We lease service equipment to restaurants. Our customers are short of staff to carry food from kitchen to table, and want a delivery robot in the form of a waitress holding a tray.

1. It follows a magnetic strip, 30 mm wide, on the floor and stops at 13.56 MHz cards beside the tables. Head and arms need not move.
2. It carries 15 kg, anywhere on the tray. A 306 mm round dish must lie flat and not slide off. Guests take dishes from 800 to 1,000 mm above the floor.
3. It travels at 0.8 m/s and stops, loaded, within 0.5 m on a level floor.
4. Aisles are narrow: at most 600 mm wide and 800 mm from front to back. Height 1,400 to 1,750 mm.
5. Two people lift it over steps: at most 65 kg without food.
6. Floors are tiled and sometimes wet. Loaded, it climbs ramps of 1 in 12 and crosses edges of 2 mm.
7. A push of 70 N at 1.5 m height, from any side, empty or loaded, must not topple it.
8. It works 8 hours on a charge and recharges within 10 hours from our 24 V, 2.5 A chargers. Staff can change the battery without undressing the figure.
9. A stop button sits within a standing person's reach. No single electrical fault may defeat it, and the robot stays stopped until someone restarts it. One person can push it away with a flat battery.
10. Drinks will be spilled over it. They must not reach the electrics.
11. It has a touch screen of about 10 inches, a voice and a lit face.
12. We expect 150 a year. This is a middle-priced product: looks matter, but tooling must pay back at that volume. Processes and suppliers are open.

# The design

**What the floor asks of the drive**

I expect about 70 kg empty, so 85 kg loaded, or 834 N. A ramp of 1 in 12 pulls back with about 69 N, and rolling resistance at 2% adds 17 N: 86 N. Speeding up at 1 m/s² on the level asks 85 + 17 = 102 N. Wet tile may give a friction of only 0.3, so grip decides the layout before motor power does.

**Six wheels, two of them sprung**

Two driven wheels near the middle steer by their speed difference and turn the robot on the spot. Four 50 mm casters carry the corners, 290 mm apart across and 356 mm fore and aft. A single front caster would be simpler. But the loaded centre of mass lies about 35 mm ahead of the body axis, where the triangle's edge, with the casters trailing, is only 47 mm away: 834 N x 0.047 m = 39 N m before it rocks sideways, against 834 N x 0.145 m = 121 N m with a caster at each corner, both less what the wheel springs take off.

Rigid driven wheels also lose. At the foot of the ramp the casters bridge the kink and leave the wheel hanging by 146 x 210 / 356 / 12 = 7 mm. Each wheel therefore sits on a swing arm with 8 mm of travel each way, ended by rubber buffers.

**Letting the thrust press the tyres down**

The spring gives 68 N as fitted. With its lever and the drive's own weight, each tyre stands on the floor with about 150 N. The pivot lies 105 mm ahead of the axle and 50 mm above the floor, so thrust adds 50/105 of itself to the wheel load. At 0.3 friction two tyres pull 2 x 45 / (1 - 0.3 x 0.476) = 105 N. With the pivot behind the axle the sign turns and they pull 79 N, too little for the ramp. The price is that braking gets the 79 N.

**Motors and brakes**

A bought 60 W, 24 V gearmotor with 25:1 gives 3.5 N m at 120 rpm. On a 150 mm wheel that is 0.94 m/s and, for two, 2 x 3.5 / 0.075 = 93 N continuous, above the ramp's 86 N. Peak torque gives 187 N. The wheel sits directly on the gearhead shaft, rated for 350 N there. At peak thrust, with the arm fully up, it sees about 219 N upward and 93 N forward, 238 N together; side forces in bends come on top.

Each motor has a 0.12 N m brake that falls in without supply: 2 x 0.12 x 25 / 0.075 = 80 N at the tyres before gear losses help. With rolling resistance that slows 85 kg at 1.1 m/s², a stop of about 0.3 m.

**Staying upright inside a narrow hem**

The tray's middle is 290 mm ahead of the body axis. A 9.8 kg steel block and the battery sit low at the rear against it. The casters already stand as far out as they can swivel inside the skirt. Instead of a wider skirt I hang eight rigid feet 5 to 6 mm over the floor. The front pair reaches 233 mm ahead, where the trailing casters touch at 161 mm. The robot rocks, then lands on them.

**A steel skeleton for the tray**

The plastic body could carry the arms, but its seams and screw holes would then be under steady load, and ABS creeps. So the load runs through steel: arm cores of 25 x 2 tube, 10 mm lugs, a 40 x 40 x 3 shoulder bar and column, a 6 mm waist plate, four 25 mm square posts and a 10 mm base plate.

The worst case is all 15 kg at a front corner, outside the arm's line. The near arm then takes 150 x 389 / 340 = 172 N, and 172 N x 0.447 m plus half the tray's 20 N x 0.29 m is 80 N m. The tube's section modulus is 770 mm³, so it sees 104 MPa. The lug sees about 71 MPa in torsion. Both are S355. The column, of S235, takes 73 N m forward and 33 N m sideways, about 21 MPa together. Two dowels set each arm's direction. The tray rests on four rubber buffers, and its 8 mm holes for their M5 screws take up 1.5 mm each way.

The tray is laser-cut acrylic, 8 mm thick and cemented. Inside it measures 439 x 314 mm, enough for the dish, and its walls stand at least 37 mm above the floor.

**A dress without injection moulds**

At 150 a year, injection moulds for a skirt 870 mm high would not pay back. Laid-up fibreglass needs long handwork on every piece. Vacuum-formed ABS needs one simple tool per shell. That asks for halves that open toward the seam, 1.5° of draft and trimmed edges. Walls are 4.5 mm on the skirt, 4 on the torso, 3 on the head and 2.5 on the arms. Hands, neck and head frame can't be formed from a sheet and are printed in PETG; the ear caps are sintered nylon. Where the skirt is screwed to the base plate, steel sleeves take the clamping force, so the ABS is not squeezed.

**Spills, electrics and cables**

A sponge trim round the waist plate closes the gap between skirt and torso, and foam closes the torso's seams except where the arms pass. What still enters falls on an aluminium cover that roofs the electronics and slopes 8° to both sides. Leads from above come through a grommet whose lip stands 4 mm above the cover. Left open, its 38 mm bore would give drops that follow a lead 1,134 - 181 = 953 mm² round the 17 leads. So a 3 mm rubber membrane closes it, level with the lip, and grips each lead. The grommet is glued to the cover, so that it can't turn and twist them. The leads are drawn through it before their plugs get their housings. The loom runs up between the posts through grommets. Controller headers whose supply pins differ also differ in series or number of ways, so no lead fits where it does harm.

**Stopping, and moving it dead**

The stop button is on the back, 1,138 mm up. One contact drops the contactor that feeds both drives, and another drops the drivers' enable inputs. Either alone stops the robot and lets the brakes fall in. Only the start button brings the contactor back. A yellow knob on the skirt's back lifts both brakes by cable and locks with a twist.

**Assembly and service**

The base frame is welded, then hung upside down for all that is screwed on from beneath: deck spacers, ballast, casters, feet, strip sensor and card reader. Upright, it takes the drives, deck, battery, cover and mast. The front skirt, arms, torso, head and tray follow, and the rear skirt closes it. The battery comes out through a 304 x 370 mm hatch, which also gives access to fuses and plugs.

**Check against the brief**

1. Strip and cards: a 16-point sensor and a card reader are fitted; to be tested.
2. Dish and height: met. The 306 mm dish fits the 439 x 314 mm tray floor, which is 911 mm up, between 800 and 1,000. Load: at rest the arms see 104 of the 355 MPa at which they yield, the column 21 of 235; fatigue of the arms' welds and the acrylic at its screws have still to be worked out. How far the tray tilts on its rubber buffers with all 15 kg at a front corner is to be tested.
3. Speed: met, 0.94 m/s against 0.8. Stop: about 0.3 m on the level, to be tested. Down a 1 in 12 ramp the brakes leave only 28 N, and a stop from 0.8 m/s would take almost 1 m. So a card on the level, 0.5 m from each end of a ramp, tells the controller to keep to 0.4 m/s between them. From there it stops in 0.4² / (2 x 0.33) = 0.24 m, to be tested.
4. Size: met, at about 525 wide, 720 deep and 1,550 high, against 600, 800 and 1,400 to 1,750.
5. Mass: missed. I estimate about 70 kg, which leaves no room for more ballast. At least 5 kg of steel must come out of the frame, mostly the base plate, whose stiffness then has to be worked out again.
6. Ramp: the motors give 93 N against 86 N. At a sharp kink the wheels droop 7 mm and keep about 127 N each, which on wet tile pulls only 89 N, so this is to be tested. The feet can also brush there: the rear ones overhang the casters by 64 mm, and 64 / 12 = 5.3 mm against 5 mm of clearance. The front ones overhang by 72 mm, which uses up their 6 mm. At the top of the ramp the crest rises 252 x 104 / 356 / 12 = 6.1 mm between the casters, under the rear side feet, which also hang at 5 mm. So each foot must hang higher than the ramp reaches at its place. Edge of 2 mm: it asks an estimated 143 N. The tyres give 148 N at a friction of 0.4, so dry tile should do, to be tested, and wet tile is a miss from standstill. Stronger wheel springs must press the tyres down harder; how hard has to be worked out, as it then rocks sooner.
7. Push: 105 N m asked. Empty, or loaded in the tray's middle, I estimate that it stands at least 115 N m at 70 kg; to be tested. Taking 5 kg out of the base plate costs about 49 N x 0.23 m = 11 N m, and the 104 N m left is just a miss. With all 15 kg at a front corner and a push over the line between front and side foot, the load lies 0.244 m further out that way than in the tray's middle: another 150 N x 0.244 m = 37 N m is gone, and the 67 N m left is a clear miss. The feet must reach further out, the front ones furthest, toward the tray's corners; how far has to be worked out with the lighter frame and the higher feet. Empty, it starts to rock at about 55 N m, which will look alarming before the feet catch it.
8. Running time: 24 V x 20 Ah / 58 W = 8.3 hours, with little reserve; the 58 W is an estimated mean, so this is to be tested. Once aged below 58 x 8 / 24 = 19.3 Ah the pack misses, so it must be larger, and the frame lighter by as much. Charging: 20 Ah at 2.5 A is 8 hours, met if the chargers end at the 29 V that a LiFePO4 pack needs, which I have still to ask the buyer. Battery change: the pack passes the hatch, but its two screws must be reached with a short key under the deck; to be tested.
9. Reach: met, as 1,138 mm is below a standing adult's shoulder. Stop and restart: the circuit has two separate channels; to be tested by forcing each fault. Pushing by hand: about 30 N expected, to be tested.
10. Spills: the membrane in the cover's grommet closes the 953 mm² round the leads; how tight it, the cover and the seams are is to be tested. The loudspeaker is a miss: 37 open holes in the torso's back lead straight to it, so it needs a waterproof membrane. The battery's sockets stand 30 mm behind the cover's rear edge and need a hood.
11. Screen: met, 9.6 inches from corner to corner. Voice: met, by a speech module and loudspeaker. Lit face: two rings of white lights sit on a board behind the visor; how well they shine through it is to be tested.
12. Volume: no piece needs an injection mould. Price and payback of the forming tools: not costed, to be worked out before release.

The model that follows still lacks the lighter frame, the changed feet, the stronger springs, the larger pack, the membrane behind the grille and the hood. All of them hold up its release, the front feet first, because a robot that falls can hurt a guest.

design.py (build123d, millimetres) builds the pieces and their assembly, and ends with product, the parts list, where each made piece names the folder of its shop programs. Its other words: bodies: what moves as one, the first standing still; joins: how the copies of a body hold; joints: a tree, each at 0 in the pose drawn; stops: copies that meet at the end of a range; couples: gears, screws, belts and cables; rolls: how it runs on the floor; springs: their two ends; cables: drawn only; order: each copy with the way it comes from, and how far; show: about six seconds of the product at work; along: threaded on before the wire is fixed; carries: the load of its use; yearly: how many are made in a year; spec: the ratings, loads, sizes and flows of such a product; drives: what moves each axis; tools: tool points with their payload. Part 1 of 3:

FILE: design.py
"""Waitress robot: a fixed mannequin with a tray, on a differential drive that follows a magnetic strip.

The robot faces -y, and its left is +x. Shells and frame pieces are drawn at their working height.
"""

import functools
import math

from build123d import *


# ---------------------------------------------------------------- shells
HEIGHT, DEPTH = 1550, 720
DRAFT = 1.5  # lean of a formed half from its seam
BOND, BUTT = 0.1, 0.18  # glue lines: usual, and between two formed pieces
SEAM, TORSO_SEAM, WAIST_SEAM = 1, 1.6, 2  # gaps between shells that are screwed on; those of torso and waist are sealed

# Rows of a shell: height, half width, half depth, fullness (2 is an ellipse). The first and last row run out on the tool.
HEM_Z, WAIST_Z, NECK_Z = 25, 900, 1250
SKIRT_WALL, SKIRT_DEPTH = 4.5, 265
SKIRT = [(12, 224, 244, 3.3), (HEM_Z, 237, 257, 3.3), (34, 242, 262, 3.3), (48, 244, 264, 3.3), (75, 245, SKIRT_DEPTH, 3.3), (130, 243, 263, 3.3),
         (220, 235, 253, 3.2), (350, 219, 232, 3.1), (500, 196, 201, 2.9), (650, 169, 164, 2.8), (780, 143, 130, 2.7), (WAIST_Z, 119, 98, 2.6), (930, 113, 90, 2.6)]
TORSO_WALL = 4
TORSO = [(880, 118, 97), (WAIST_Z, 119, 98), (930, 123, 106), (965, 133, 116), (1010, 150, 124), (1065, 163, 128), (1125, 167, 128), (1172, 163, 127),
         (1203, 153, 123), (1226, 129, 110), (1239, 96, 88), (1246, 72, 70), (1254, 61, 61), (1268, 57, 57)]
CHEST_FULL = [2.6, 2.6, 2.9, 3.3, 3.9, 4.7, 5.2, 5.4, 5, 4, 2.8, 2.2, 2, 2]
BACK_FULL = [2.6, 2.6, 2.6, 2.6, 2.6, 2.7, 2.8, 2.8, 2.7, 2.5, 2.2, 2.1, 2, 2]
CHEST_Y, CHEST_BLEND = 108, 14  # the flat of the chest and of the back, and the radius round it
SHIELD = [(0, 1201), (48, 1203), (98, 1206), (131, 1188), (142, 1140), (137, 1080), (118, 1020), (84, 977), (44, 953), (0, 946)]
SHIELD_T, SHIELD_EDGE = 12, 6
SCREEN_W, SCREEN_H, SCREEN_T, SCREEN_R, SCREEN_Z = 232, 154, 10, 8, 1116
DISPLAY_W, DISPLAY_H = 212, 123
SCREEN_BOSS = 4
SCREEN_HOLES = [(x, SCREEN_Z + z) for x in (-100, 100) for z in (-60, 60)]
SCREEN_LEAD_AT, SCREEN_LEAD_D = (0, SCREEN_Z - 62), 22

HEAD_R, HEAD_WALL = 122, 3
HEAD_Z = HEIGHT - HEAD_R
HEAD_SIDE, HEAD_UNDER = 115.5, 114  # flats for the ears and the neck, from the centre
EAR_GAP, EAR_OPENING, NECK_OPENING = 0.6, 70, 78
VISOR = [(0, 62), (45, 60), (82, 52), (103, 38), (109, 20), (99, -12), (71, -44), (38, -61), (0, -66)]
VISOR_T, VISOR_BACK = 2.5, 32
EAR_R, EAR_H, EAR_CROWN, EAR_WALL, EAR_SCREW_Z, EAR_BOSS_H = 39, 19, 123, 2.5, 18, 16.3
EAR_BOSS_D, EAR_PILOT = 7, 2.2
BAND_W, BAND_T, PAD_T, SADDLE_H = 28, 4, 6, 24  # the head's frame
HEAD_SCREW_Y, HEAD_SCREW_ANGLES = 8, (45, 135, 225, 315)
NECK_R, NECK_WALL, HUB_R = 43, 3.4, 19
COLLAR = [(0, NECK_Z + 0.5, 72, 0), (7, 1275, 101, 12), (16, 1301, 124, 21)]  # rings: y, z, radius, tilt
COLLAR_WALL, COLLAR_BLEND, COLLAR_HOLE = 3.6, 10, 26
COLLAR_HUB_R, COLLAR_BORE, COLLAR_HUB_H = 16, 25.6, 43
COLLAR_HOLES = [(10, 4.5), (36, 9)]  # start and diameter of the holes for the neck screw and its key

ARM_X, ARM_TURN = 208, 6  # the upper arm's axis, and how far the forearms point inward
ARM_WALL, ARM_R, WRIST_R = 2.5, 37, 26
ARM_TOP, FOREARM_Z, ELBOW_R, WRIST = 1108, 862.5, 62, 215
ELBOW = [(FOREARM_Z + ELBOW_R * (1 - math.sin(math.radians(a))), r, r, 2, ELBOW_R * (1 - math.cos(math.radians(a)))) for a, r in ((0, 33), (22.5, 34), (45, 35), (67.5, 34), (90, 33))]
ARM = [(1125, ARM_R, ARM_R, 2, 0), (1090, ARM_R, ARM_R, 2, 0), (1055, ARM_R, ARM_R, 2, 0), (1000, 36, 36, 2, 0), (952, 34, 34, 2, 0), *ELBOW,
       (FOREARM_Z, 33, 33, 2, 90), (FOREARM_Z, 31, 31, 2, 140), (FOREARM_Z, WRIST_R, WRIST_R, 2, WRIST - 20), (FOREARM_Z, WRIST_R, WRIST_R, 2, WRIST), (FOREARM_Z, WRIST_R, WRIST_R, 2, WRIST + 15)]
CAP_WALL, CAP_FOOT, CAP_REACH, CAP_FLARE = 3, 1064, 70, 1.06
CAP = [(ARM_R + BOND + CAP_WALL, CAP_FOOT + 4), (50, 1100), (54, 1140), (43, 1172), (12, 1187)]  # shoulder cap above its cuff: radius, height
CAP_EDGE_X, CAP_EDGE_Z, CAP_EDGE_R = 168.5 - ARM_X, 1118, 350  # the arc with which its edge follows the torso's flank
PALM = [(WRIST + BOND, WRIST_R, WRIST_R, FOREARM_Z), (242, 29, 26, 862), (280, 39, 28, 861), (328, 44, 29, 862), (366, 43, 26, 863), (396, 33, 14, 866)]  # along, half width, half height, centre
PALM_TOP, CUFF = 876, 16
FINGER_R, FINGERS = 10, [(-28, 402, 866), (-9.5, 414, 857), (9.5, 420, 858), (28, 412, 867)]  # across, tip, knuckle height
FINGER_TIP_Z = 890

TRAY_W, TRAY_D, TRAY_H, TRAY_T, TRAY_Z = 455, 330, 45, 8, 903
TRAY_Y = SKIRT_DEPTH - DEPTH + TRAY_D / 2
TRAY_ARCH, HANDLE_L, HANDLE_H, HANDLE_Z = 24, 100, 20, 36
DISH_D, DISH_H = 306, 30

SONAR_X, SONAR_Z, SONAR_HOLE, SONAR_D = 58, 318, 22, 18.5
HATCH_W, HATCH_H, HATCH_R, HATCH_GAP, HATCH_Z, HATCH_LAP = 304, 370, 3.5, 1.6, 285, 18  # it opens on battery, fuses and controller
HATCH_SEAL = 2.3  # foam, squeezed by 30% in the gap
TORSO_SEAL, TORSO_SEAL_BREAK = HATCH_SEAL, 9  # the same foam; it stops this far above and below the middle of the arm lug, under the shoulder cap
WAIST_SEAL, WAIST_SEAL_H, WAIST_SEAL_LIP = 6, 14, 3  # sponge rubber on the waist plate's edge: it laps both shells, is squeezed by 25 to 33%, and steadies the skirt's top

# ---------------------------------------------------------------- chassis
CLEAR = {3: 3.4, 4: 4.5, 5: 5.5, 6: 6.6, 8: 9}  # clearance holes by screw size
TAP_DRILL = {5: 4.2, 6: 5, 8: 6.8}
CLINCH = {4: (5.4, 7.9, 2)}  # clinch nuts: hole, body, height
INSERT_HOLE = 5.6  # for M4 heat-set inserts of 6.3 over the knurl
CASTER_X, CASTER_Y, CASTER_H, CASTER_D, CASTER_W, CASTER_TRAIL = 145, 178, 70, 50, 20, 17  # as far out as they can swivel inside the hem; larger ones would stand 15 to 20 further in
CASTER_PLATE, CASTER_PLATE_T, CASTER_PITCH = 60, 3, 46
CASTERS = [(x * CASTER_X, y * CASTER_Y) for y in (-1, 1) for x in (-1, 1)]
CASTER_HOLES = [(x + u * CASTER_PITCH / 2, y + v * CASTER_PITCH / 2) for x, y in CASTERS for u in (-1, 1) for v in (-1, 1)]
PLATE_T, PLATE_Z, PLATE_GAP = 10, CASTER_H, 1.5  # the plate's edge backs the skirt all round: it touches at the sides, and has this gap at front and rear
PLATE_BREAK = 0.3  # the cut edges of its outline, drive bays and post sockets are broken by this on both faces
FLOOR = PLATE_Z + PLATE_T
SKIRT_SCREW_Y, SKIRT_SCREW_Z, SKIRT_THREAD = (-90, -20, 90), PLATE_Z + PLATE_T / 2, 13
SKIRT_SLEEVE, SKIRT_SLEEVE_HOLE = (8, 5.3, SKIRT_WALL), 8.5  # steel: the screw clamps it to the base plate, and the ABS lies unstressed under the washer
BATTEN_T, BATTEN_W, BATTEN_FROM, BATTEN_TO = 30, 16, 100, 880
SEAM_SCREW_Y, SEAM_SCREW_Z, SEAM_HOLE_L = 8.5, (130, 490, 850), 11
FOOT_D, FOOT_H, FOOT_THREAD, FOOT_STEM = 50, 14, 10, 60
FEET = [(side * x, y, clear) for x, y, clear in ((78, -208, 6), (207, -136, 5), (214, 116, 5), (95, 234, 5)) for side in (-1, 1)]  # anti-tip feet under the hem: x, y, height over the floor
BALLAST_L, BALLAST_W, BALLAST_T, BALLAST_Y, BALLAST_THREAD = 260, 120, 40, 186, 18
BALLAST_SCREWS = [(-70, BALLAST_Y), (70, BALLAST_Y)]

# Drive: places along the axle are distances from the robot's middle. Each wheel sits on its gearhead's shaft, which bears 350 N there.
WHEEL_D, WHEEL_W, WHEEL_X, TREAD = 150, 40, 190, 14
AXLE_Y, AXLE_Z = -15, WHEEL_D / 2
MOTOR_X, MOTOR_SQUARE, MOTOR_RISE, MOTOR_PCD, MOTOR_PILOT = 159, 80, 15, 94, 34  # 80 mm gearmotor frame
GEARHEAD_L, MOTOR_FLANGE, MOTOR_D, MOTOR_L, BRAKE_D, BRAKE_L = 42, 8, 76, 78, 56, 24
SHAFT_D, SHAFT_L, SHAFT_THREAD = 15, 35, 12
MOTOR_HOLES = [(MOTOR_PCD / 2 * math.cos(math.radians(a)), MOTOR_RISE + MOTOR_PCD / 2 * math.sin(math.radians(a))) for a in (45, 135, 225, 315)]
MOTOR_SOCKET = (MOTOR_RISE + 48, 66)  # above the axle, behind the flange
LEVER_R, LEVER_T, LEVER_HUB, LEVER_PIN, LEVER_PLAY, RELEASE_PULL = 36, 3, 16, 8, 0.2, 19  # the brake's hand release: a cam lever that turns about the motor's axis
LEVER_TURN = 2 * math.degrees(math.asin(RELEASE_PULL / 2 / LEVER_R))
LEVER_Z = -MOTOR_L - BRAKE_L - LEVER_PLAY - LEVER_T / 2
LEVER_EYE = (MOTOR_RISE - RELEASE_PULL / 2, LEVER_R * math.cos(math.radians(LEVER_TURN / 2)))
SHEATH_STOP, SHEATH_STOP_T, WIRE_HOLE = MOTOR_RISE + 52, 8, 2.5  # above the axle: the arm on which the release cable's sheath ends
KEY_W, KEY_L, KEY_DEPTH, KEY_AT = 5, 25, 3, 21  # DIN 6885 A
HUB_D, HUB_FROM, HUB_END = 34, 168, 5  # the hub's end wall is screwed to the end of the shaft
HUB_TO = MOTOR_X + SHAFT_L + HUB_END
WHEEL_WASHER, SKIRT_WASHER, TORSO_WASHER, BAR_WASHER = (18, 6.4, 1.6), (15, 5.3, 1.2), (12, 4.3, 1), (9, 3.2, 0.8)  # ISO 7093
TRAY_WASHER = (15, 5.3, 2)  # DIN 7349
# The swing arm's pivot lies ahead of the axle, so that driving presses the wheel onto the floor. With 150 N on each wheel the tyres pull 105 N on wet tile (0.3),
# 148 N at 0.4 and the motors' 187 N when dry; loaded, 1 m/s2 asks 102 N, a ramp of 1 in 12 asks 86 N, and an edge of 2 mm 143 N, of 3 mm 174 N.
CHEEK_T, PILOT_PLAY, WELD_PLAY, TAB_PLAY = 6, 0.05, 0.4, 0.2
SWING_X = MOTOR_X + CHEEK_T / 2
PIVOT_X, PIVOT_Y, PIVOT_Z, PIVOT_D, PIVOT_L = 140, -120, 50, 12, 80  # ISO 7379 shoulder bolt
PIVOT_TUBE_D, BUSH_D, BUSH_L, BUSH_FLANGE, PIVOT_PLAY = 22, 14, 12, 1, 0.5
LUG_T, LUG_R, LUG_SHOULDER = 6, 17, 6
PIVOT_TUBE_L = PIVOT_L - 2 * (LUG_T + BUSH_FLANGE + PIVOT_PLAY)
TRAVEL = 8
SWING = math.degrees(math.asin(TRAVEL / (AXLE_Y - PIVOT_Y)))
SPRING_X, SPRING_Y, GUIDE_D, GUIDE_L = 136, 52, 10, 100  # ISO 7379 shoulder bolt
SHELF_Z, SHELF_L, SHELF_TAB, SHELF_SLOT = 105, 44, 20, (12, 22)
SPRING_D, SPRING_WIRE, SPRING_COILS, SPRING_FREE = 34, 2.5, 11, 124  # 1.16 N/mm and 68 N as fitted: with the drive's weight 150 N on its wheel, and 125 N at full droop
BUFFER_D, BUFFER_H, SPRING_CAP_D, SPRING_CAP_T, SPRING_SPIGOT_D, SPRING_SPIGOT_L, SPRING_CAP_BORE = 18, 12, 36, 4, 20, 40, 10.2
SPRING_FOOT, SPRING_TOP = SHELF_Z + CHEEK_T, FLOOR + GUIDE_L - SPRING_CAP_T
SPRING_L = SPRING_TOP - SPRING_FOOT
MOTOR_CHEEK = [(-122, -42, 16), (-80, -42, 20), (-42, -27, 20), (42, -25, 8), (58, 23, 8), (90, 23, 3), (90, 56, 12), (-43, 56, 10), (-92, -8, 20), (-122, -8, 16)]  # y and z from the axle
DRIVE_BAY = [(50, -61, 4), (106, -61, 4), (106, -143, 4), (174, -143, 4), (174, -95, 4), (214, -95, 8), (214, 68, 12), (155, 68, 4), (155, 31, 4), (50, 31, 4)]

POST, POST_WALL, POST_R, POST_X, POST_Y, PLUG_T = 25, 2, 3, 30, 70, 10  # the posts stand in square sockets of the base plate
POSTS = [(x, y) for x in (-POST_X, POST_X) for y in (-POST_Y, POST_Y)]
WAIST_T, WAIST_GAP, LOOM_Y, LOOM_HOLE, LOOM_BORE, SLEEVE_HOLE = 6, 4, 52, 26, 18, 18.25
DRAIN_X, DRAIN_D = 80, 6  # what gets into the torso drips from here onto the slopes of the drip cover
POST_TOP = WAIST_Z - WAIST_T / 2
POST_L = POST_TOP - PLUG_T - PLATE_Z
MAST, MAST_WALL, MAST_R, SHOULDER_L = 40, 3, 4, 300
TUBE_D, TUBE_WALL, NECK_TUBE_WALL = 25, 2, 4  # arm cores and neck
CRUSH_D, CRUSH_HOLE = 14, 14.25
ARM_LUG_T, ARM_LUG_R, ARM_LUG_END, ARM_BOLTS = 10, 26, 62, (100, 135)
ARM_DOWELS, DOWEL_D, DOWEL_L, DOWEL_PRESS, DOWEL_PLAY = (72, 117.5), 6, 14, 0.02, 0.03  # ISO 2338; they set the arm's direction
SHOULDER_Z = ARM_TOP + ARM_LUG_T
NECK_FOOT, NECK_TOP, COLLAR_SCREW_Z, HEAD_SCREW_Z, HUB_FLAT = SHOULDER_Z + MAST, 1375, 1288, 1364, 16.6
ARM_HOLE, ARM_HOLE_AT = 25, (9.7, ARM_TOP + ARM_LUG_T / 2)  # y and z of the way for an arm lug in each half of the torso
BRACKET_T, BRACKET_HALF, BRACKET_END, BRACKET_H, BRACKET_BEND = 2, 58, 88, 90, 2
BRACKET_REACH = CHEST_Y - TORSO_WALL - MAST / 2
BRACKET_Z = NECK_FOOT - BRACKET_H / 2
BRACKET_HOLES = [(x, z) for x in (-75, 75) for z in (-30, 30)]
CORE_END, RIB_T, RIB_Z = 366, 8, 1070
HAND_PLATE = (234, 378, 30, 8)  # from, to, width, thickness
TRAY_MOUNTS, MOUNT_D, MOUNT_STUD, TRAY_HOLE = (250, 362), 20, 7, 8  # the holes take up 1.5 of scatter each way
HAND_PLATE_Z = FOREARM_Z + TUBE_D / 2
MOUNT_Z = HAND_PLATE_Z + HAND_PLATE[3]
TRAY_HOLES = [(side * (ARM_X - s * math.sin(math.radians(ARM_TURN))), -s * math.cos(math.radians(ARM_TURN)) - TRAY_Y) for side in (-1, 1) for s in TRAY_MOUNTS]

# ---------------------------------------------------------------- electrics
BATTERY_L, BATTERY_W, BATTERY_H, BATTERY_Y, BATTERY_SOCKETS, BATTERY_SOCKET_Z = 180, 110, 165, 165, (14, 36, 58), 75
HOLDER_T, HOLDER_L, HOLDER_H, HOLDER_BEND, STRAP_W, STRAP_SCREW_X = 2, 252, 50, 2, 40, 112
PAD_L, PAD_H, HOLDER_PLAY = 160, 6, 4  # the foam is squeezed by a third
HOLDER_HOLES = [(x, 0, CLEAR[6]) for x in (-STRAP_SCREW_X, STRAP_SCREW_X)]
HOLDER_Z = FLOOR + BALLAST_T
BATTERY_Z = HOLDER_Z + HOLDER_T
STRAP_HALF, STRAP_H = BATTERY_L / 2 + HOLDER_PLAY + HOLDER_T, BATTERY_H + HOLDER_PLAY + HOLDER_T
TRACK_L, TRACK_T, TRACK_H, TRACK_Y, TRACK_Z, TRACK_SCREW_X, TRACK_SCREW_Z, TRACK_SOCKET_X = 180, 18, 30, -218, 28, 28, 46, 60
HANGER_W, HANGER_T, HANGER_BEND, HANGER_REACH, HANGER_DROP, HANGER_SLOT, HANGER_SCREW_AT = 84, 2, 2, 34, 34, 10.5, (25, 22)
HANGER_Z = PLATE_Z - HANGER_T
READER_L, READER_W, READER_H, READER_Y, READER_Z, READER_SCREW_X, READER_EAR = 66, 50, 15, -135, 25, 44, 3
READER_SPACER = (8, 4.3, PLATE_Z - READER_Z - READER_H)  # nylon: 30 free of steel over the reader, 45 over its antenna
BASE_LEADS = [(TRACK_SOCKET_X, TRACK_Y - TRACK_T / 2), (0, READER_Y)]
DECK_W, DECK_D, DECK_R, DECK_T, DECK_Z, DECK_HOLE_Y, DECK_HOLE = 376, 380, 50, 3, 310, 10, 44
DECK_POST_PLAY, DECK_ACCESS = 5, 20  # a side round each post; holes over the strap's screws
DECK_TOP = DECK_Z + DECK_T
SPACER_D, SPACER_THREAD, EARTH_AT = 12, 16, (0, 20)
SPACERS = [(side * x, y) for side in (-1, 1) for x, y in ((100, -176), (175, 143))]
UNIT_FOOT, UNIT_EAR, SOCKET_H = 2, 12, 6
UNITS = {  # length, width, height, sockets, and x, y, turn of each copy on the deck
    "Motor driver": (120, 60, 28, 4, [(-135, 0, 90), (135, 0, 90)]),
    "12 V converter": (84, 50, 22, 3, [(46, -155, 0)]),
    "5 V converter": (84, 50, 22, 3, [(-46, -155, 0)]),
    "Terminal block": (108, 22, 16, 6, [(0, -106, 0)]),
    "Relay": (82, 45, 50, 3, [(122, -96, 0)]),
    "Precharge resistor": (64, 22, 14, 2, [(128, -140, 0)]),
    "Fuse box": (96, 30, 20, 6, [(144, 114, 90)]),
    "Voice module": (76, 40, 14, 3, [(-145, 108, 90)]),
    "Radio": (60, 26, 10, 1, [(-125, -102, 0)]),
}
UNIT_HOLES = [(x + way * (length - UNIT_EAR) / 2 * (turn == 0), y + way * (length - UNIT_EAR) / 2 * (turn == 90))
              for length, _, _, _, places in UNITS.values() for x, y, turn in places for way in (-1, 1)]
# The drip cover roofs the deck and sheds past its sides; its flat ridge drains down the posts. All leads from above dip under it before they reach their plugs.
# Fuses, plugs and the controller's power light are reached and seen under its rear edge, with the hatch off.
COVER_T, COVER_D, COVER_RIDGE, COVER_WING, COVER_SLOPE, COVER_R, COVER_BEND, COVER_POST_PLAY = 1, 380, 56, 135, 8, 95, 1.5, 3
PILLAR_HEX, PILLAR_L, PILLAR_STUD, PILLAR_THREAD = 8, 90, 6, 10
PILLARS = [(x, y) for x in (-42, 42) for y in (-30, 30)]
COVER_Z = DECK_TOP + PILLAR_L
COVER_LIP, MEMBRANE_T = 4, 3  # the grommet's height over the cover, and the membrane that closes it
COVER_LEADS = [(11, 11, 4), (-5, -14, 4), (14, 5, 3), (5, -14, 3), (-16, 0, 2), (16, 0, 2), (-11, -10, 4), (11, -10, 4), (-14, -5, 2.5), (-14, 5, 3),
               (-10, 12, 4), (-4, 14, 5), (-7, 7, 3), (6, 14, 3), (0, -8, 4), (-3, 2, 5), (3, 2, 5)]  # x and y from the grommet's middle, diameter; the last two are the brake release's sheaths
DECK_NUTS = UNIT_HOLES + PILLARS
BOARD_T, BOARD_R, BOARD_HOLE, STANDOFF_D, STANDOFF_L = 1.6, 3, 3.2, 4.2, 12
CONTROLLER_W, CONTROLLER_D, CONTROLLER_Y = 156, 90, 138
CONTROLLER_HOLES = [(x, y) for x in (-72, 72) for y in (-39, 39)] + [(0, -24), (0, 24)]
CONTROLLER_Z = DECK_Z + STANDOFF_L
PLUG_PITCH, PLUG_ROW = 19, 36
PLUG_ROWS = [("right driver", "right sonar", "card reader", "track sensor", "screen", "left sonar", "left driver"), ("voice", "start", "stop", "eyes", "supply", "relay", "radio")]
PLUGS = {name: ((k - 3) * PLUG_PITCH, way * PLUG_ROW) for row, way in zip(PLUG_ROWS, (-1, 1)) for k, name in enumerate(row)} | {"second stop": (-64, -18), "release": (64, 18)}
EYES_W, EYES_H, EYES_Y, EYES_PLUG, EYE_X = 150, 96, -60, (0, 30), 42
EYE_LIGHT = (36, 24, 3)  # a ring of lights: outside, inside, thickness
EYES_POST_X, EYES_BAR_Z, EYES_BAR_X, EYES_BAR_W, EYES_BAR_T = 68, 41, 96, 12, 7
EYES_HOLES = [(x, z) for x in (-EYES_POST_X, EYES_POST_X) for z in (-EYES_BAR_Z, EYES_BAR_Z)]
EYES_BAR_HOLES = [(x, z) for x in (-EYES_BAR_X, EYES_BAR_X) for z in (-EYES_BAR_Z, EYES_BAR_Z)]
PANEL_HOLE, CHARGE_HOLE = 22, 16  # IEC 60947 22 mm controls; GX16 socket
SWITCH_Z, CHARGE_Z, STOP_Z, START_Z, CONTROL_DEPTH, CHARGE_DEPTH = 700, 640, 1138, 1088, 42, 22
RELEASE_Z, RELEASE_DEPTH, RELEASE_ROD = 570, 60, 10
SPEAKER_Z, SPEAKER_D, SPEAKER_H, SPEAKER_SCREW_X, GRILLE_HOLE = 1015, 60, 24, 38, 3
GRILLE = [(0, 0)] + [(r * math.cos(2 * math.pi * k / n), r * math.sin(2 * math.pi * k / n)) for r, n in ((8, 6), (16, 12), (24, 18)) for k in range(n)]
MIC_Z, MIC_D, MIC_L, SONAR_L = 1018, 10, 14, 26
MIC_BORE, MIC_SEAT, MIC_CONE, MIC_HOLE = MIC_D + 2 * BOND, 8, 3, 3  # its drilled seat in the back of the shield, and the sound hole
HATCH_SCREWS = [(x * (HATCH_W - HATCH_LAP) / 2, HATCH_Z + z * (HATCH_H / 2 - 2 * HATCH_LAP)) for x in (-1, 1) for z in (-1, 1)]


# ---------------------------------------------------------------- sculpted surfaces
LOW = (Align.CENTER, Align.CENTER, Align.MIN)
HIGH = (Align.CENTER, Align.CENTER, Align.MAX)
SIDES = (-1, 1)
FRONT, REAR = -1, 1
UP, DOWN, AHEAD, BEHIND = (0, 0, 1), (0, 0, -1), (0, -1, 0), (0, 1, 0)


def row_at(rows, t):
    """The sizes t rows along, on a smooth curve through the rows."""
    rows = [(*row, 0)[:5] for row in rows]
    step = lambda k: math.dist(rows[k], rows[k + 1])
    rate = lambda k: [(b - a) / step(k) for a, b in zip(rows[k], rows[k + 1])]

    def slope(k):
        before, after = max(k - 1, 0), min(k, len(rows) - 2)
        return [(p * step(after) + q * step(before)) / (step(before) + step(after)) for p, q in zip(rate(before), rate(after))]

    k = min(max(int(t), 0), len(rows) - 2)
    u, h = t - k, step(k)
    return [(1 + 2 * u) * (1 - u) ** 2 * a + u * (1 - u) ** 2 * h * p + u * u * (3 - 2 * u) * b + u * u * (u - 1) * h * q
            for a, b, p, q in zip(rows[k], rows[k + 1], slope(k), slope(k + 1))]


def ring(rows, side, t):
    """The half outline t rows along, as a function of the angle from the seam, and the way that the rows run there."""
    z, wide, deep, full, x = row_at(rows, t)
    ahead = row_at(rows, t + 0.001)
    run = Vector(ahead[4] - x, 0, ahead[0] - z).normalized()

    def point(angle):
        c, s = math.cos(angle), math.sin(angle)
        r = (abs(c) ** full + max(s, 0) ** full) ** (-1 / full)
        across = r * c * (wide - math.tan(math.radians(DRAFT)) * deep * r * s)
        return Vector(x + run.Z * across, side * deep * r * s, z - run.X * across)

    return point, run, Vector(x, 0, z)


def skin(rows, side, t, angles, wall=0):
    """Points that lie a wall's thickness under the surface, each with its outward normal."""
    (point, _, centre), (before, _, _), (after, _, _) = (ring(rows, side, t + d) for d in (0, -0.01, 0.01))
    found = []
    for a in angles:
        normal = (point(a + 0.001) - point(a - 0.001)).cross(after(a) - before(a)).normalized()
        normal *= math.copysign(1, normal.dot(point(a) - centre))
        found.append((point(a) - normal * wall, normal))
    return found


@functools.cache
def lofted(rows, side, wall):
    turns = [k * math.pi / 32 for k in range(-3, 36)]
    last, wires = len(rows) - 1, []
    for t in (k / 3 for k in range(3 * last + 1)):
        points = [p for p, _ in skin(rows, side, t, turns, wall)]
        if t in (0, last):
            _, run, centre = ring(rows, side, t)
            points = [p - run * run.dot(p - centre) for p in points]
        wires.append(Wire([Edge.make_spline(points, parameters=turns), Edge.make_line(points[-1], points[0])]))
    return Solid.make_loft(wires)


def hull(rows, side, wall=0):
    """The solid half body on that side of y = 0, a wall's thickness under the skin. It runs on a little past its seam."""
    return lofted(tuple(rows), side, wall)


def solve(miss, low, high):
    """Where between low and high a steadily rising or falling function is zero."""
    rising = miss(high) > miss(low)
    for _ in range(24):
        middle = (low + high) / 2
        low, high = (low, middle) if (miss(middle) > 0) == rising else (middle, high)
    return middle


def level(rows, side, angle, z, wall=0):
    """The point and normal at that angle from the seam and that height."""
    at = lambda t: skin(rows, side, t, [angle], wall)[0]
    return at(solve(lambda t: at(t)[0].Z - z, 0, len(rows) - 1))


@functools.cache
def on_skirt(side, x, z):
    """The plane that touches the skirt's front or rear at x and z; its z points outward."""
    point, normal = level(SKIRT, side, solve(lambda a: level(SKIRT, side, a, z)[0].X - x, 0, math.pi), z)
    return Plane(point, x_dir=Vector(0, 0, 1).cross(normal), z_dir=normal)


def beside_seam(y, z, wall=0):
    """The point and normal on the skirt's left side, that far behind the seam."""
    return level(SKIRT, REAR, solve(lambda a: level(SKIRT, REAR, a, z, wall)[0].Y - y, 0, math.pi / 4), z, wall)


@functools.cache
def on_flank(side, y, z):
    """The plane that touches the skirt's right or left side at y and z; its z points outward."""
    point, normal = (Vector(side * v.X, math.copysign(1, y) * v.Y, v.Z) for v in beside_seam(abs(y), z))
    return Plane(point, x_dir=Vector(0, 1, 0).cross(normal), z_dir=normal)


def seam_seats(side):
    return [on_flank(side, SEAM_SCREW_Y, z) for z in SEAM_SCREW_Z]


def base_seats(half):
    """The planes of the screws that hold that half of the skirt to the base plate's edge."""
    return [on_flank(side, y, SKIRT_SCREW_Z) for y in SKIRT_SCREW_Y if y * half > 0 for side in SIDES]


def torso_rows(side):
    return [(*row, full) for row, full in zip(TORSO, CHEST_FULL if side == FRONT else BACK_FULL)]


@functools.cache
def torso_hull(side, wall=0):
    """Half of the torso, with the flat of the chest or back."""
    with BuildPart() as body:
        add(hull(torso_rows(side), side, wall))
        split(bisect_by=Plane((0, side * (CHEST_Y - wall), 0), z_dir=(0, -side, 0)))
        fillet(body.faces().sort_by(Axis((0, 0, 0), (0, side, 0)))[-1].edges(), CHEST_BLEND - wall)
    return body.part


def zone(x0, x1, y0, y1, z0, z1):
    """A box between those planes."""
    return Solid.make_box(abs(x1 - x0), abs(y1 - y0), abs(z1 - z0), Plane((min(x0, x1), min(y0, y1), min(z0, z1))))


def rod(start, way, d, length):
    """A round bar or hole from a point along a direction."""
    return Solid.make_cylinder(d / 2, length, Plane(start, z_dir=way))


def pipe(foot, way, outside, inside, length):
    return rod(foot, way, outside, length) - rod(foot, way, inside, length)


def capsule(start, end, r):
    """A round bar with rounded ends."""
    way = Vector(end) - Vector(start)
    bar = rod(start, way, 2 * r, way.length)
    return bar.fillet(0.85 * r, bar.edges().filter_by(GeomType.CIRCLE))


def mirrored_outline(half):
    """A face inside a smooth curve through the points of its right half."""
    return Face(Wire([Edge.make_spline([Vector(p) for p in [*half, *((-x, y) for x, y in half[-2:0:-1])]], periodic=True)]))


def hatch_opening(grow=0):
    with BuildSketch(Plane.XZ) as outline:
        with Locations((0, HATCH_Z)):
            RectangleRounded(HATCH_W + 2 * grow, HATCH_H + 2 * grow, HATCH_R + grow)
    return outline.sketch


def screen_outline(grow):
    with BuildSketch() as outline:
        with Locations((0, SCREEN_Z)):
            RectangleRounded(SCREEN_W + 2 * grow, SCREEN_H + 2 * grow, SCREEN_R + grow)
    return outline.sketch


def rounded(corners):
    """A face through corners (x, y) or (x, y, radius), counter-clockwise."""
    face = Face(Wire.make_polygon([Vector(x, y) for x, y, *_ in corners]))
    for x, y, radius in (c for c in corners if len(c) == 3):
        face = face.fillet_2d(radius, [face.vertices().sort_by_distance((x, y, 0))[0]])
    return face


def top_hat(half, height, end, t, r):
    """Section of a strip that stands on two feet."""
    right = [(half - t, 0, r + t), (end, 0), (end, t), (half, t, r), (half, height, r + t)]
    return rounded([(half - t, height - t, r), *right, *((-x, *rest) for x, *rest in right[::-1]), (t - half, height - t, r)])


def channel(half, height, t, r):
    """Section of a strip bent to a U."""
    right = [(half, 0, r + t), (half, height), (half - t, height), (half - t, t, r)]
    return rounded([*right, *((-x, *rest) for x, *rest in right[::-1])])


def turned(profile):
    """The half section (radius, height) of a round piece, for revolving about z."""
    return Plane.XZ * rounded(profile)


def radial(angle):
    """The way from the head's centre to one of its screws."""
    across = math.sqrt(HEAD_R**2 - HEAD_SCREW_Y**2)
    return Vector(across * math.cos(math.radians(angle)), HEAD_SCREW_Y, across * math.sin(math.radians(angle))).normalized()


# ---------------------------------------------------------------- skirt
def skirt_half(side):
    with BuildPart() as half:
        add(hull(SKIRT, side))
        add(zone(-300, 300, side * SEAM / 2, side * 300, HEM_Z, WAIST_Z - WAIST_SEAM / 2), mode=Mode.INTERSECT)
        add(hull(SKIRT, side, SKIRT_WALL), mode=Mode.SUBTRACT)
    return half.part


def skirt_hole(face, d):
    """A hole square to the skirt at that touching plane, through it and what lies behind it."""
    return rod(face.origin + face.z_dir * 2, -face.z_dir, d, 3 * SKIRT_WALL)


def skirt_holes(side):
    """Touching plane and diameter of each hole in one half."""
    holes = [(face, SKIRT_SLEEVE_HOLE) for face in base_seats(side)]
    if side == FRONT:
        return holes + [(on_skirt(FRONT, way * SONAR_X, SONAR_Z), SONAR_HOLE) for way in SIDES]
    holes += [(on_skirt(REAR, 0, z), d + 0.25) for z, d in ((SWITCH_Z, PANEL_HOLE), (CHARGE_Z, CHARGE_HOLE), (RELEASE_Z, PANEL_HOLE))]
    return holes + [(face, CLEAR[4]) for way in SIDES for face in seam_seats(way)]


def make_skirt_front():
    with BuildPart() as skirt:
        add(skirt_half(FRONT))
        add([skirt_hole(*hole) for hole in skirt_holes(FRONT)], mode=Mode.SUBTRACT)
    return skirt.part


def make_skirt_rear():
    with BuildPart() as skirt:
        add(skirt_half(REAR))
        extrude(hatch_opening(), amount=300, dir=(0, 1, 0), mode=Mode.SUBTRACT)
        add([skirt_hole(*hole) for hole in skirt_holes(REAR)], mode=Mode.SUBTRACT)
    return skirt.part


def hatch_room():
    x, z = HATCH_W / 2 - HATCH_GAP, HATCH_H / 2 - HATCH_GAP
    return zone(-x, x, 0, 300, HATCH_Z - z, HATCH_Z + z)


def make_hatch():
    with BuildPart() as hatch:
        add(hatch_room())
        add(hull(SKIRT, REAR), mode=Mode.INTERSECT)
        add(hull(SKIRT, REAR, SKIRT_WALL), mode=Mode.SUBTRACT)
        add([skirt_hole(on_skirt(REAR, x, z), CLEAR[4]) for x, z in HATCH_SCREWS], mode=Mode.SUBTRACT)
    return hatch.part


def make_hatch_seal():
    """A foam strip round the hatch's rim."""
    with BuildPart() as seal:
        extrude(hatch_opening(HATCH_SEAL - HATCH_GAP), amount=300, dir=(0, 1, 0))
        add(hatch_room(), mode=Mode.SUBTRACT)
        add(hull(SKIRT, REAR), mode=Mode.INTERSECT)
        add(hull(SKIRT, REAR, SKIRT_WALL), mode=Mode.SUBTRACT)
    return seal.part


def lining(x0, x1, z0, z1):
    """A strip between those planes that is bonded behind the skirt's rear."""
    with BuildPart() as strip:
        add(zone(x0, x1, 0, 300, z0, z1))
        add(hull(SKIRT, REAR, SKIRT_WALL + BOND), mode=Mode.INTERSECT)
        add(hull(SKIRT, REAR, 2 * SKIRT_WALL + BOND), mode=Mode.SUBTRACT)
    return strip.part


def make_top_ledge():
    x, z = HATCH_W / 2 - HATCH_LAP - SEAM, HATCH_Z + HATCH_H / 2
    return lining(-x, x, z - HATCH_LAP, z + HATCH_LAP)


def hatch_ledge(side):
    x, z = HATCH_W / 2, HATCH_H / 2
    with BuildPart() as ledge:
        add(lining(side * (x - HATCH_LAP), side * (x + HATCH_LAP), HATCH_Z - z - HATCH_LAP / 2, HATCH_Z + z + HATCH_LAP))
        add([skirt_hole(on_skirt(REAR, *at), INSERT_HOLE) for at in HATCH_SCREWS if at[0] * side > 0], mode=Mode.SUBTRACT)
    return ledge.part


def make_hatch_ledge():
    return hatch_ledge(-1)


def make_mirrored_hatch_ledge():
    return hatch_ledge(1)


def batten_seats(side):
    """The planes of the screws in a batten, which is drawn flat, with the robot's height along y."""
    return [Plane.XZ.offset(-BATTEN_T / 2).location.inverse() * Rot(0, 0, 90 - side * 90) * face.location for face in seam_seats(side)]


def seam_batten(side):
    heights = [BATTEN_FROM + (BATTEN_TO - BATTEN_FROM) * k / 16 for k in range(17)]
    edge = [(beside_seam(BATTEN_T / 2, z, SKIRT_WALL + BOND / 2)[0].X, z) for z in heights]
    with BuildPart() as batten:
        with BuildSketch():
            with BuildLine():
                outer, inner = Spline(*edge), Spline(*[(x - BATTEN_W, z) for x, z in edge])
                Line(outer @ 0, inner @ 0)
                Line(outer @ 1, inner @ 1)
            make_face()
        extrude(amount=BATTEN_T, dir=(0, 0, 1))
        with Locations(batten_seats(side)):
            Cylinder(INSERT_HOLE / 2, SKIRT_WALL + SEAM_HOLE_L, align=HIGH, mode=Mode.SUBTRACT)
    return batten.part


def make_seam_batten():
    return seam_batten(-1)


def make_mirrored_seam_batten():
    return seam_batten(1)


# ---------------------------------------------------------------- torso
def torso_holes(side):
    """x, z and diameter of the holes that run fore and aft through one half."""
    holes = [(x, BRACKET_Z + z, CLEAR[5]) for x, z in BRACKET_HOLES]
    if side == FRONT:
        return holes + [(x, z, CLEAR[4]) for x, z in SCREEN_HOLES] + [(*SCREEN_LEAD_AT, SCREEN_LEAD_D), (0, MIC_Z, MIC_BORE)]
    holes += [(0, z, PANEL_HOLE + 0.25) for z in (STOP_Z, START_Z)] + [(way * SPEAKER_SCREW_X, SPEAKER_Z, CLEAR[3]) for way in SIDES]
    return holes + [(x, SPEAKER_Z + z, GRILLE_HOLE) for x, z in GRILLE]


def torso_half(side):
    with BuildPart() as half:
        add(torso_hull(side))
        add(zone(-300, 300, side * TORSO_SEAM / 2, side * 300, WAIST_Z + WAIST_SEAM / 2, NECK_Z - SEAM), mode=Mode.INTERSECT)
        add(torso_hull(side, TORSO_WALL), mode=Mode.SUBTRACT)
        notch = rod((-300, side * ARM_HOLE_AT[0], ARM_HOLE_AT[1]), (1, 0, 0), ARM_HOLE, 600)
        add([notch, *(rod((x, side * (CHEST_Y + 1), z), (0, -side, 0), d, 20) for x, z, d in torso_holes(side))], mode=Mode.SUBTRACT)
    return half.part


def make_torso_front():
    return torso_half(FRONT)


def make_torso_rear():
    return torso_half(REAR)


def torso_seal(foot, top):
    """A foam strip in the torso's left seam, between those heights."""
    with BuildPart() as seal:
        add(zone(0, 300, -TORSO_SEAL / 2, TORSO_SEAL / 2, foot, top))
        add(torso_hull(REAR), mode=Mode.INTERSECT)
        add(torso_hull(REAR, TORSO_WALL), mode=Mode.SUBTRACT)
    return seal.part


def make_flank_seal():
    return torso_seal(WAIST_Z + WAIST_SEAM / 2, ARM_HOLE_AT[1] - TORSO_SEAL_BREAK)


def make_shoulder_seal():
    return torso_seal(ARM_HOLE_AT[1] + TORSO_SEAL_BREAK, NECK_Z - SEAM)


def make_chest_shield():
    """The raised shield that frames the screen."""
    with BuildPart() as shield:
        extrude(mirrored_outline(SHIELD), amount=SHIELD_T, dir=(0, 0, 1))
        fillet(shield.faces().sort_by(Axis.Z)[-1].edges(), SHIELD_EDGE)
        extrude(screen_outline(0.5), amount=SHIELD_T, mode=Mode.SUBTRACT)
        with Locations((0, MIC_Z)):
            Hole(MIC_HOLE / 2)
            Cylinder(MIC_BORE / 2, MIC_SEAT, align=LOW, mode=Mode.SUBTRACT)
            with Locations((0, 0, MIC_SEAT)):
                Cone(MIC_BORE / 2, 0, MIC_CONE, align=LOW, mode=Mode.SUBTRACT)
    return shield.part


def collar_body(wall):
    """The solid flare, a wall's thickness inside the collar."""
    with BuildPart() as body:
        loft([Plane((0, y, z)).rotated((tilt, 0, 0)).offset(wall) * Face(Wire.make_circle(r - wall / 3)) for y, z, r, tilt in COLLAR])
        fillet(body.faces().sort_by(Axis.Z)[0].edges(), COLLAR_BLEND - wall)
    return body.part


def make_collar():
    """The flared collar, high at the back."""
    with BuildPart() as collar:
        add(collar_body(0))
        add([collar_body(COLLAR_WALL), rod((0, 0, NECK_Z), UP, COLLAR_HOLE, 2 * COLLAR_WALL)], mode=Mode.SUBTRACT)
    return collar.part


def make_neck():
    """It stands on the collar's floor, and has a hub for the neck tube between two ribs."""
    floor = COLLAR[0][1] + COLLAR_WALL + BOND
    with BuildPart() as neck:
        add([pipe((0, 0, floor), UP, 2 * NECK_R, 2 * (NECK_R - NECK_WALL), HEAD_Z - HEAD_UNDER - 1.2 - floor), pipe((0, 0, floor), UP, 2 * COLLAR_HUB_R, COLLAR_BORE, COLLAR_HUB_H)])
        with BuildSketch(Plane.XY.offset(floor)):
            with GridLocations(NECK_R + COLLAR_HUB_R - NECK_WALL, 0, 2, 1):
                Rectangle(NECK_R - COLLAR_HUB_R, 2.5)
        extrude(amount=COLLAR_HUB_H / 2)
        add([rod((0, -y, COLLAR_SCREW_Z), AHEAD, d, 10) for y, d in COLLAR_HOLES], mode=Mode.SUBTRACT)
    return neck.part


# ---------------------------------------------------------------- head, drawn about its centre
def head_half(side):
    with BuildPart() as half:
        Sphere(HEAD_R, rotation=(0, 0, -side * 90))
        Sphere(HEAD_R - HEAD_WALL, rotation=(0, 0, -side * 90), mode=Mode.SUBTRACT)
        add(zone(EAR_GAP - HEAD_SIDE, HEAD_SIDE - EAR_GAP, side * SEAM / 2, side * 200, -HEAD_UNDER, 200), mode=Mode.INTERSECT)
        add([rod((-HEAD_R, 0, 0), (1, 0, 0), EAR_OPENING, 2 * HEAD_R), rod((0, 0, 0), DOWN, NECK_OPENING, HEAD_R)], mode=Mode.SUBTRACT)
    return half.part


def make_head_front():
    with BuildPart() as head:
        add(head_half(FRONT))
        extrude(Plane.XZ * mirrored_outline(VISOR), amount=200, dir=(0, -1, 0), mode=Mode.SUBTRACT)
    return head.part


def make_head_rear():
    with BuildPart() as head:
        add(head_half(REAR))
        add([rod((0, 0, 0), radial(a), CLEAR[3], 200) for a in HEAD_SCREW_ANGLES], mode=Mode.SUBTRACT)
    return head.part


def make_visor():
    r = HEAD_R - HEAD_WALL - BUTT
    with BuildPart() as visor:
        Sphere(r, rotation=(0, 0, 90))
        Sphere(r - VISOR_T, rotation=(0, 0, 90), mode=Mode.SUBTRACT)
        split(bisect_by=Plane.XZ.offset(VISOR_BACK))
    return visor.part


def make_head_frame():
    """The hoop that both halves lap onto, with pads for the ears, a deep saddle round the socket for the neck tube, and lugs for the eye board's bars."""
    r, seat = HEAD_R - HEAD_WALL - BOND, NECK_TOP - HEAD_Z
    with BuildPart() as frame:
        with BuildSketch(Plane.XZ):
            Circle(r - BAND_T)
            Rectangle(2 * (HEAD_SIDE - PAD_T), 2 * (HEAD_UNDER - PAD_T), mode=Mode.INTERSECT)
            with Locations((0, -HEAD_UNDER)):
                Rectangle(2 * HEAD_SIDE, 2 * SADDLE_H, mode=Mode.SUBTRACT)
        room = extrude(amount=BAND_W, both=True, mode=Mode.PRIVATE)
        add(zone(-HEAD_SIDE, HEAD_SIDE, -BAND_W / 2, BAND_W / 2, -HEAD_UNDER, HEAD_R))
        add(room, mode=Mode.SUBTRACT)
        add([zone(x - math.copysign(EYES_BAR_W / 2, x), math.copysign(r, x), BAND_W / 2 - 9, BAND_W / 2, z - EYES_BAR_W / 2, z + EYES_BAR_W / 2) for x, z in EYES_BAR_HOLES])
        add([rod(radial(a) * r, -radial(a), 9, 9) for a in HEAD_SCREW_ANGLES])
        add(rod((0, 0, -HEAD_UNDER), (0, 0, 1), 2 * HUB_R, HEAD_UNDER + seat + BAND_T))
        Sphere(r, rotation=(90, 0, 0), mode=Mode.INTERSECT)
        add(zone(-HEAD_SIDE, HEAD_SIDE, -200, 200, -HEAD_UNDER, 200), mode=Mode.INTERSECT)
        add([rod((0, 0, seat), (0, 0, -1), TUBE_D + 0.4, HEAD_R), rod((0, 0, seat - 1), (0, 0, 1), LOOM_BORE, 2 * BAND_T)], mode=Mode.SUBTRACT)
        chamfer(frame.faces().sort_by(Axis.Z)[0].inner_wires()[0].edges(), 1)
        screw_z = HEAD_SCREW_Z - HEAD_Z
        add([rod((0, 0, screw_z), (0, 1, 0), CLEAR[4], HUB_R + 1), rod((0, HUB_FLAT, screw_z), (0, 1, 0), 9, 5)], mode=Mode.SUBTRACT)
        add([rod((x, BAND_W / 2, z), AHEAD, 4, 7) for x, z in EYES_BAR_HOLES], mode=Mode.SUBTRACT)  # M3 inserts
        add([rod(radial(a) * (r + 1), -radial(a), 4, 8) for a in HEAD_SCREW_ANGLES], mode=Mode.SUBTRACT)
        add([rod((-HEAD_R, 0, way * EAR_SCREW_Z), (1, 0, 0), CLEAR[3], 2 * HEAD_R) for way in SIDES], mode=Mode.SUBTRACT)
    return frame.part


def make_eye_board_bar():
    """Two of them hold the eye board, and come out with it through the back of the head."""
    with BuildPart() as bar:
        with BuildSketch(Plane.XZ.offset(-BAND_W / 2)):
            SlotCenterToCenter(2 * EYES_BAR_X, EYES_BAR_W)
            with GridLocations(2 * EYES_BAR_X, 0, 2, 1):
                Circle(CLEAR[4] / 2, mode=Mode.SUBTRACT)
        extrude(amount=-EYES_BAR_T)
        add([rod((side * EYES_POST_X, EYES_Y, 0), BEHIND, 9, BAND_W / 2 - EYES_Y) for side in SIDES])
        add([rod((side * EYES_POST_X, EYES_Y, 0), BEHIND, 4, 7) for side in SIDES], mode=Mode.SUBTRACT)  # M3 inserts
    return bar.part


def ear_body(wall):
    with BuildPart() as body:
        Cone(EAR_R - wall, EAR_R - wall - 1.5, EAR_H + 1, align=LOW)
        with Locations((0, 0, EAR_H - EAR_CROWN)):
            Sphere(EAR_CROWN - wall, rotation=(0, 90, 0), mode=Mode.INTERSECT)
        fillet([edge for edge in body.edges().filter_by(GeomType.CIRCLE) if edge.arc_center.Z > 1], 7 - wall)
    return body.part


def ear_bosses():  # for tapping screws
    return [pipe((way * EAR_SCREW_Z, 0, 0), UP, EAR_BOSS_D, EAR_PILOT, EAR_BOSS_H) for way in SIDES]


def make_ear_cap():
    with BuildPart() as ear:
        add(ear_body(0))
        add(ear_body(EAR_WALL), mode=Mode.SUBTRACT)
        add(ear_bosses())
    return ear.part


# ---------------------------------------------------------------- arms, drawn about the upper arm's axis with the forearm along +x
def arm_half(side):
    with BuildPart() as half:
        add(hull(ARM, side))
        add(zone(-100, WRIST, side * BUTT / 2, side * 100, 0, ARM_TOP - 0.5), mode=Mode.INTERSECT)
        add(hull(ARM, side, ARM_WALL), mode=Mode.SUBTRACT)
    return half.part


def make_arm_shell():
    return arm_half(FRONT)


def make_mirrored_arm_shell():
    return arm_half(REAR)


def make_arm_rib():
    edge = [level(ARM, REAR, k * math.pi / 12, RIB_Z, ARM_WALL + BOND)[0] for k in range(13)]
    with BuildPart() as rib:
        with BuildSketch():
            with BuildLine():
                rim = Spline(*[(p.X, max(p.Y, BOND)) for p in edge])
                Line(rim @ 1, rim @ 0)
            make_face()
            Circle(TUBE_D / 2 + BOND, mode=Mode.SUBTRACT)
        extrude(amount=RIB_T, dir=(0, 0, 1))
    return rib.part


def cap_body(wall):
    """A half dome about the left upper arm's axis that runs on toward the torso and downward, a wall's thickness inside the shoulder cap."""
    outside = Edge.make_spline([Vector(p) for p in CAP], tangents=[Vector(0, 1), Vector(-1, 0)])
    points = [outside @ (k / 20) + Vector(0, 0, wall).cross(outside % (k / 20)) for k in range(21)]
    run_out = CAP_FOOT - 15
    with BuildSketch(Plane.YZ) as half:
        with BuildLine():
            Spline(*points, tangents=[(0, 1), (-1, 0)])
            Polyline(points[-1], (0, points[-1].Y), (0, run_out), (points[0].X, run_out), points[0])
        make_face()
    with BuildPart() as body:
        revolve(half.sketch, Axis.Z, -180)
        section = body.faces().filter_by(Axis.X)[0]
        loft([section, Pos(-CAP_REACH, 0) * scale(section, CAP_FLARE, about=(0, 0, CAP_EDGE_Z), mode=Mode.PRIVATE)], ruled=True)
    return body.part


def make_shoulder_cap():
    with BuildPart() as cap:
        add(cap_body(0))
        split(bisect_by=Plane.XY.offset(CAP_FOOT))
        add([cap_body(CAP_WALL), rod((CAP_EDGE_X - CAP_EDGE_R, -100, CAP_EDGE_Z), BEHIND, 2 * CAP_EDGE_R, 200)], mode=Mode.SUBTRACT)
    return cap.part

def hand(side):
    """An open, cupped hand, with the thumb on that side."""
    start, end, width, _ = HAND_PLATE
    with BuildPart() as part:
        loft([Plane((s, 0, z), x_dir=(0, -1, 0), z_dir=(1, 0, 0)) * Face(Wire.make_ellipse(wide, high)) for s, wide, high, z in PALM])
        add(zone(start - 1, 500, -100, 100, PALM_TOP, 1000), mode=Mode.SUBTRACT)
        for across, tip, knuckle in FINGERS:
            add(capsule((345, across, knuckle - 3), (tip - 10, across, knuckle + 6), FINGER_R))
            add(capsule((tip - 25, across, knuckle - 1), (tip + 8, across * 1.1, FINGER_TIP_Z), FINGER_R - 1))
        add(capsule((262, 14, 858), (318, 55, 868), FINGER_R + 2))
        add(capsule((304, 49, 864), (352, 52, FINGER_TIP_Z - 6), FINGER_R))
        add(rod((WRIST - CUFF, 0, FOREARM_Z), (1, 0, 0), 2 * (WRIST_R - ARM_WALL - 0.7), CUFF + 1))
        add(zone(start - 1, end + 2, -width / 2 - 3, width / 2 + 3, HAND_PLATE_Z - 4, 1000), mode=Mode.SUBTRACT)
        with BuildSketch(Plane.YZ.offset(WRIST - CUFF - 1)):  # the bed of the arm core
            with Locations((0, FOREARM_Z + 25)):
                SlotCenterToCenter(50, TUBE_D + 2 * BOND, rotation=90)
        extrude(amount=CORE_END - WRIST + CUFF + 3, mode=Mode.SUBTRACT)
        if side < 0:
            mirror(part.part, Plane.XZ, mode=Mode.REPLACE)
    return part.part


def make_left_hand():
    return hand(1)


def make_right_hand():
    return hand(-1)


# ---------------------------------------------------------------- tray
def make_tray_floor():
    with BuildPart() as floor:
        Box(TRAY_W - 2 * TRAY_T, TRAY_D - 2 * TRAY_T, TRAY_T, align=LOW)
        with Locations(TRAY_HOLES):
            Hole(TRAY_HOLE / 2)
    return floor.part


def make_tray_side():
    with BuildPart() as side:
        with BuildSketch():
            add(rounded([(-TRAY_W / 2, 0), (TRAY_W / 2, 0), (TRAY_W / 2, TRAY_H, 2), (-TRAY_W / 2, TRAY_H, 2)]))
        extrude(amount=TRAY_T)
    return side.part


def make_tray_end():
    half = TRAY_D / 2 - TRAY_T
    with BuildPart() as end:
        with BuildSketch():
            with BuildLine():
                Polyline((-half, TRAY_H), (-half, 0), (half, 0), (half, TRAY_H))
                ThreePointArc((half, TRAY_H), (0, TRAY_H + TRAY_ARCH), (-half, TRAY_H))
            make_face()
            with Locations((0, HANDLE_Z)):
                SlotOverall(HANDLE_L, HANDLE_H, mode=Mode.SUBTRACT)
        extrude(amount=TRAY_T)
    return end.part


def make_dish():
    r = DISH_D / 2
    with BuildPart() as dish:
        revolve(turned([(0, 0), (r - 55, 0, 25), (r - 22, DISH_H - 6, 12), (r, DISH_H - 3), (r, DISH_H), (r - 23, DISH_H - 3, 15), (r - 56, 3, 22), (0, 3)]), Axis.Z)
    return dish.part


def make_scarf():
    """A band round the neck, its knot, and the loose end that hangs over the chest."""
    drape = [(1181, 46, -131, 24, 3), (1206, 38, -130, 42, 4), (1234, 26, -127, 56, 5), (1253, 12, -121, 70, 6), (1271, 2, -107, 68, 8), (1289, -20, -86, 44, 9), (1303, -36, -60, 20, 7)]  # z, x, y, half width, half thickness
    with BuildPart() as scarf:
        with BuildSketch(Plane.XZ):
            with Locations((NECK_R + 9, 1290)):
                RectangleRounded(18, 44, 8)
        revolve(axis=Axis.Z)
        loft([Plane((x, y, z)) * Face(Wire.make_ellipse(wide, thick)) for z, x, y, wide, thick in drape])
        for start, end, r in (((10, -66, 1281), (88, -81, 1287), 20), ((-54, -36, 1287), (-52, -101, 1275), 15)):
            add(capsule(start, end, r))
    return scarf.part


def make_screen():
    """The touch panel, with its back at z = 0."""
    with BuildPart() as screen:
        extrude(screen_outline(0), amount=SCREEN_T)
        fillet(screen.faces().sort_by(Axis.Z)[-1].edges(), 1.5)
        with Locations((0, SCREEN_Z, SCREEN_T)):
            Box(DISPLAY_W + 2, DISPLAY_H + 2, 1, align=HIGH, mode=Mode.SUBTRACT)
            with Locations((0, (SCREEN_H + DISPLAY_H) / 4)):
                Cylinder(2, 1, align=HIGH, mode=Mode.SUBTRACT)  # camera
        with Locations(SCREEN_HOLES):
            Cylinder(6, SCREEN_BOSS, align=HIGH)
            Cylinder(2, 14, mode=Mode.SUBTRACT)
        with Locations(SCREEN_LEAD_AT):
            Box(16, 8, SCREEN_BOSS + TORSO_WALL + 4, align=HIGH)
    return screen.part


def make_display():
    with BuildPart() as display:
        with Locations((0, SCREEN_Z, SCREEN_T)):
            Box(DISPLAY_W, DISPLAY_H, 1, align=HIGH)
    return display.part


# ---------------------------------------------------------------- base
def hanger_screws():
    return [(side * HANGER_SCREW_AT[0], TRACK_Y + HANGER_SCREW_AT[1]) for side in SIDES]


def pivot_lugs():
    return [side * PIVOT_X + way * (PIVOT_L - LUG_T) / 2 for side in SIDES for way in SIDES]


def base_threads():
    """x, y and size of the threads through the base plate."""
    pairs = [(side * x, y, size) for x, y, size in ((SPRING_X, SPRING_Y, 8), (READER_SCREW_X, READER_Y, 4)) for side in SIDES]
    return [(*at, 6) for at in CASTER_HOLES] + [(*at, 5) for at in hanger_screws()] + pairs + [(*EARTH_AT, 4)] + [(x, y, FOOT_THREAD) for x, y, _ in FEET]


def base_holes():
    """x, y and diameter of the clearance holes in the base plate."""
    return [(*at, CLEAR[6]) for at in SPACERS] + [(*at, CLEAR[8]) for at in BALLAST_SCREWS]


def edge_threads():
    """Start and direction of the M5 threads in the base plate's edge."""
    return [(face.origin - face.z_dir * (SKIRT_WALL + BOND) - Vector(0, 0, PLATE_Z), -face.z_dir) for half in SIDES for face in base_seats(half)]


def inside_skirt(z, gap, steps):
    """A face that lies in the skirt at that height; gap(angle from the seam) is the room beside it."""
    quarter = [level(SKIRT, REAR, a, z, SKIRT_WALL + gap(a))[0] for a in (k * math.pi / 2 / steps for k in range(steps + 1))]
    half = [(p.X, max(p.Y, 0)) for p in quarter[::-1]]
    return mirrored_outline(half + [(x, -y) for x, y in half[-2::-1]])


def base_blank():
    with BuildSketch() as blank:
        add(inside_skirt(SKIRT_SCREW_Z, lambda angle: BOND + PLATE_GAP * math.sin(angle) ** 6, 24))
        add([rounded(DRIVE_BAY), rounded([(-x, y, r) for x, y, r in DRIVE_BAY[::-1]])], mode=Mode.SUBTRACT)
        with Locations([(x, PIVOT_Y) for x in pivot_lugs()]):
            Rectangle(LUG_T + TAB_PLAY, 2 * LUG_R + TAB_PLAY, mode=Mode.SUBTRACT)
        with Locations(POSTS):
            RectangleRounded(POST + WELD_PLAY, POST + WELD_PLAY, POST_R, mode=Mode.SUBTRACT)
        with Locations(BASE_LEADS):
            Circle(LOOM_HOLE / 2, mode=Mode.SUBTRACT)
    return blank.sketch


def make_base_plate():
    with BuildPart() as plate:
        extrude(base_blank(), amount=PLATE_T, dir=UP)
        add([rod((x, y, 0), UP, d, PLATE_T) for x, y, d in base_threads() + base_holes()], mode=Mode.SUBTRACT)
        for at, way in edge_threads():
            add([rod(at - way, way, 5, SKIRT_THREAD + 1), rod(at, way, TAP_DRILL[5], SKIRT_THREAD + 3)], mode=Mode.SUBTRACT)
    return plate.part


def ballast_threads():
    """Start, direction and size of the ballast's blind threads."""
    return [((x, y, 0), UP, 8) for x, y in BALLAST_SCREWS] + [((x, BATTERY_Y + y, BALLAST_T), DOWN, 6) for x, y, _ in HOLDER_HOLES]
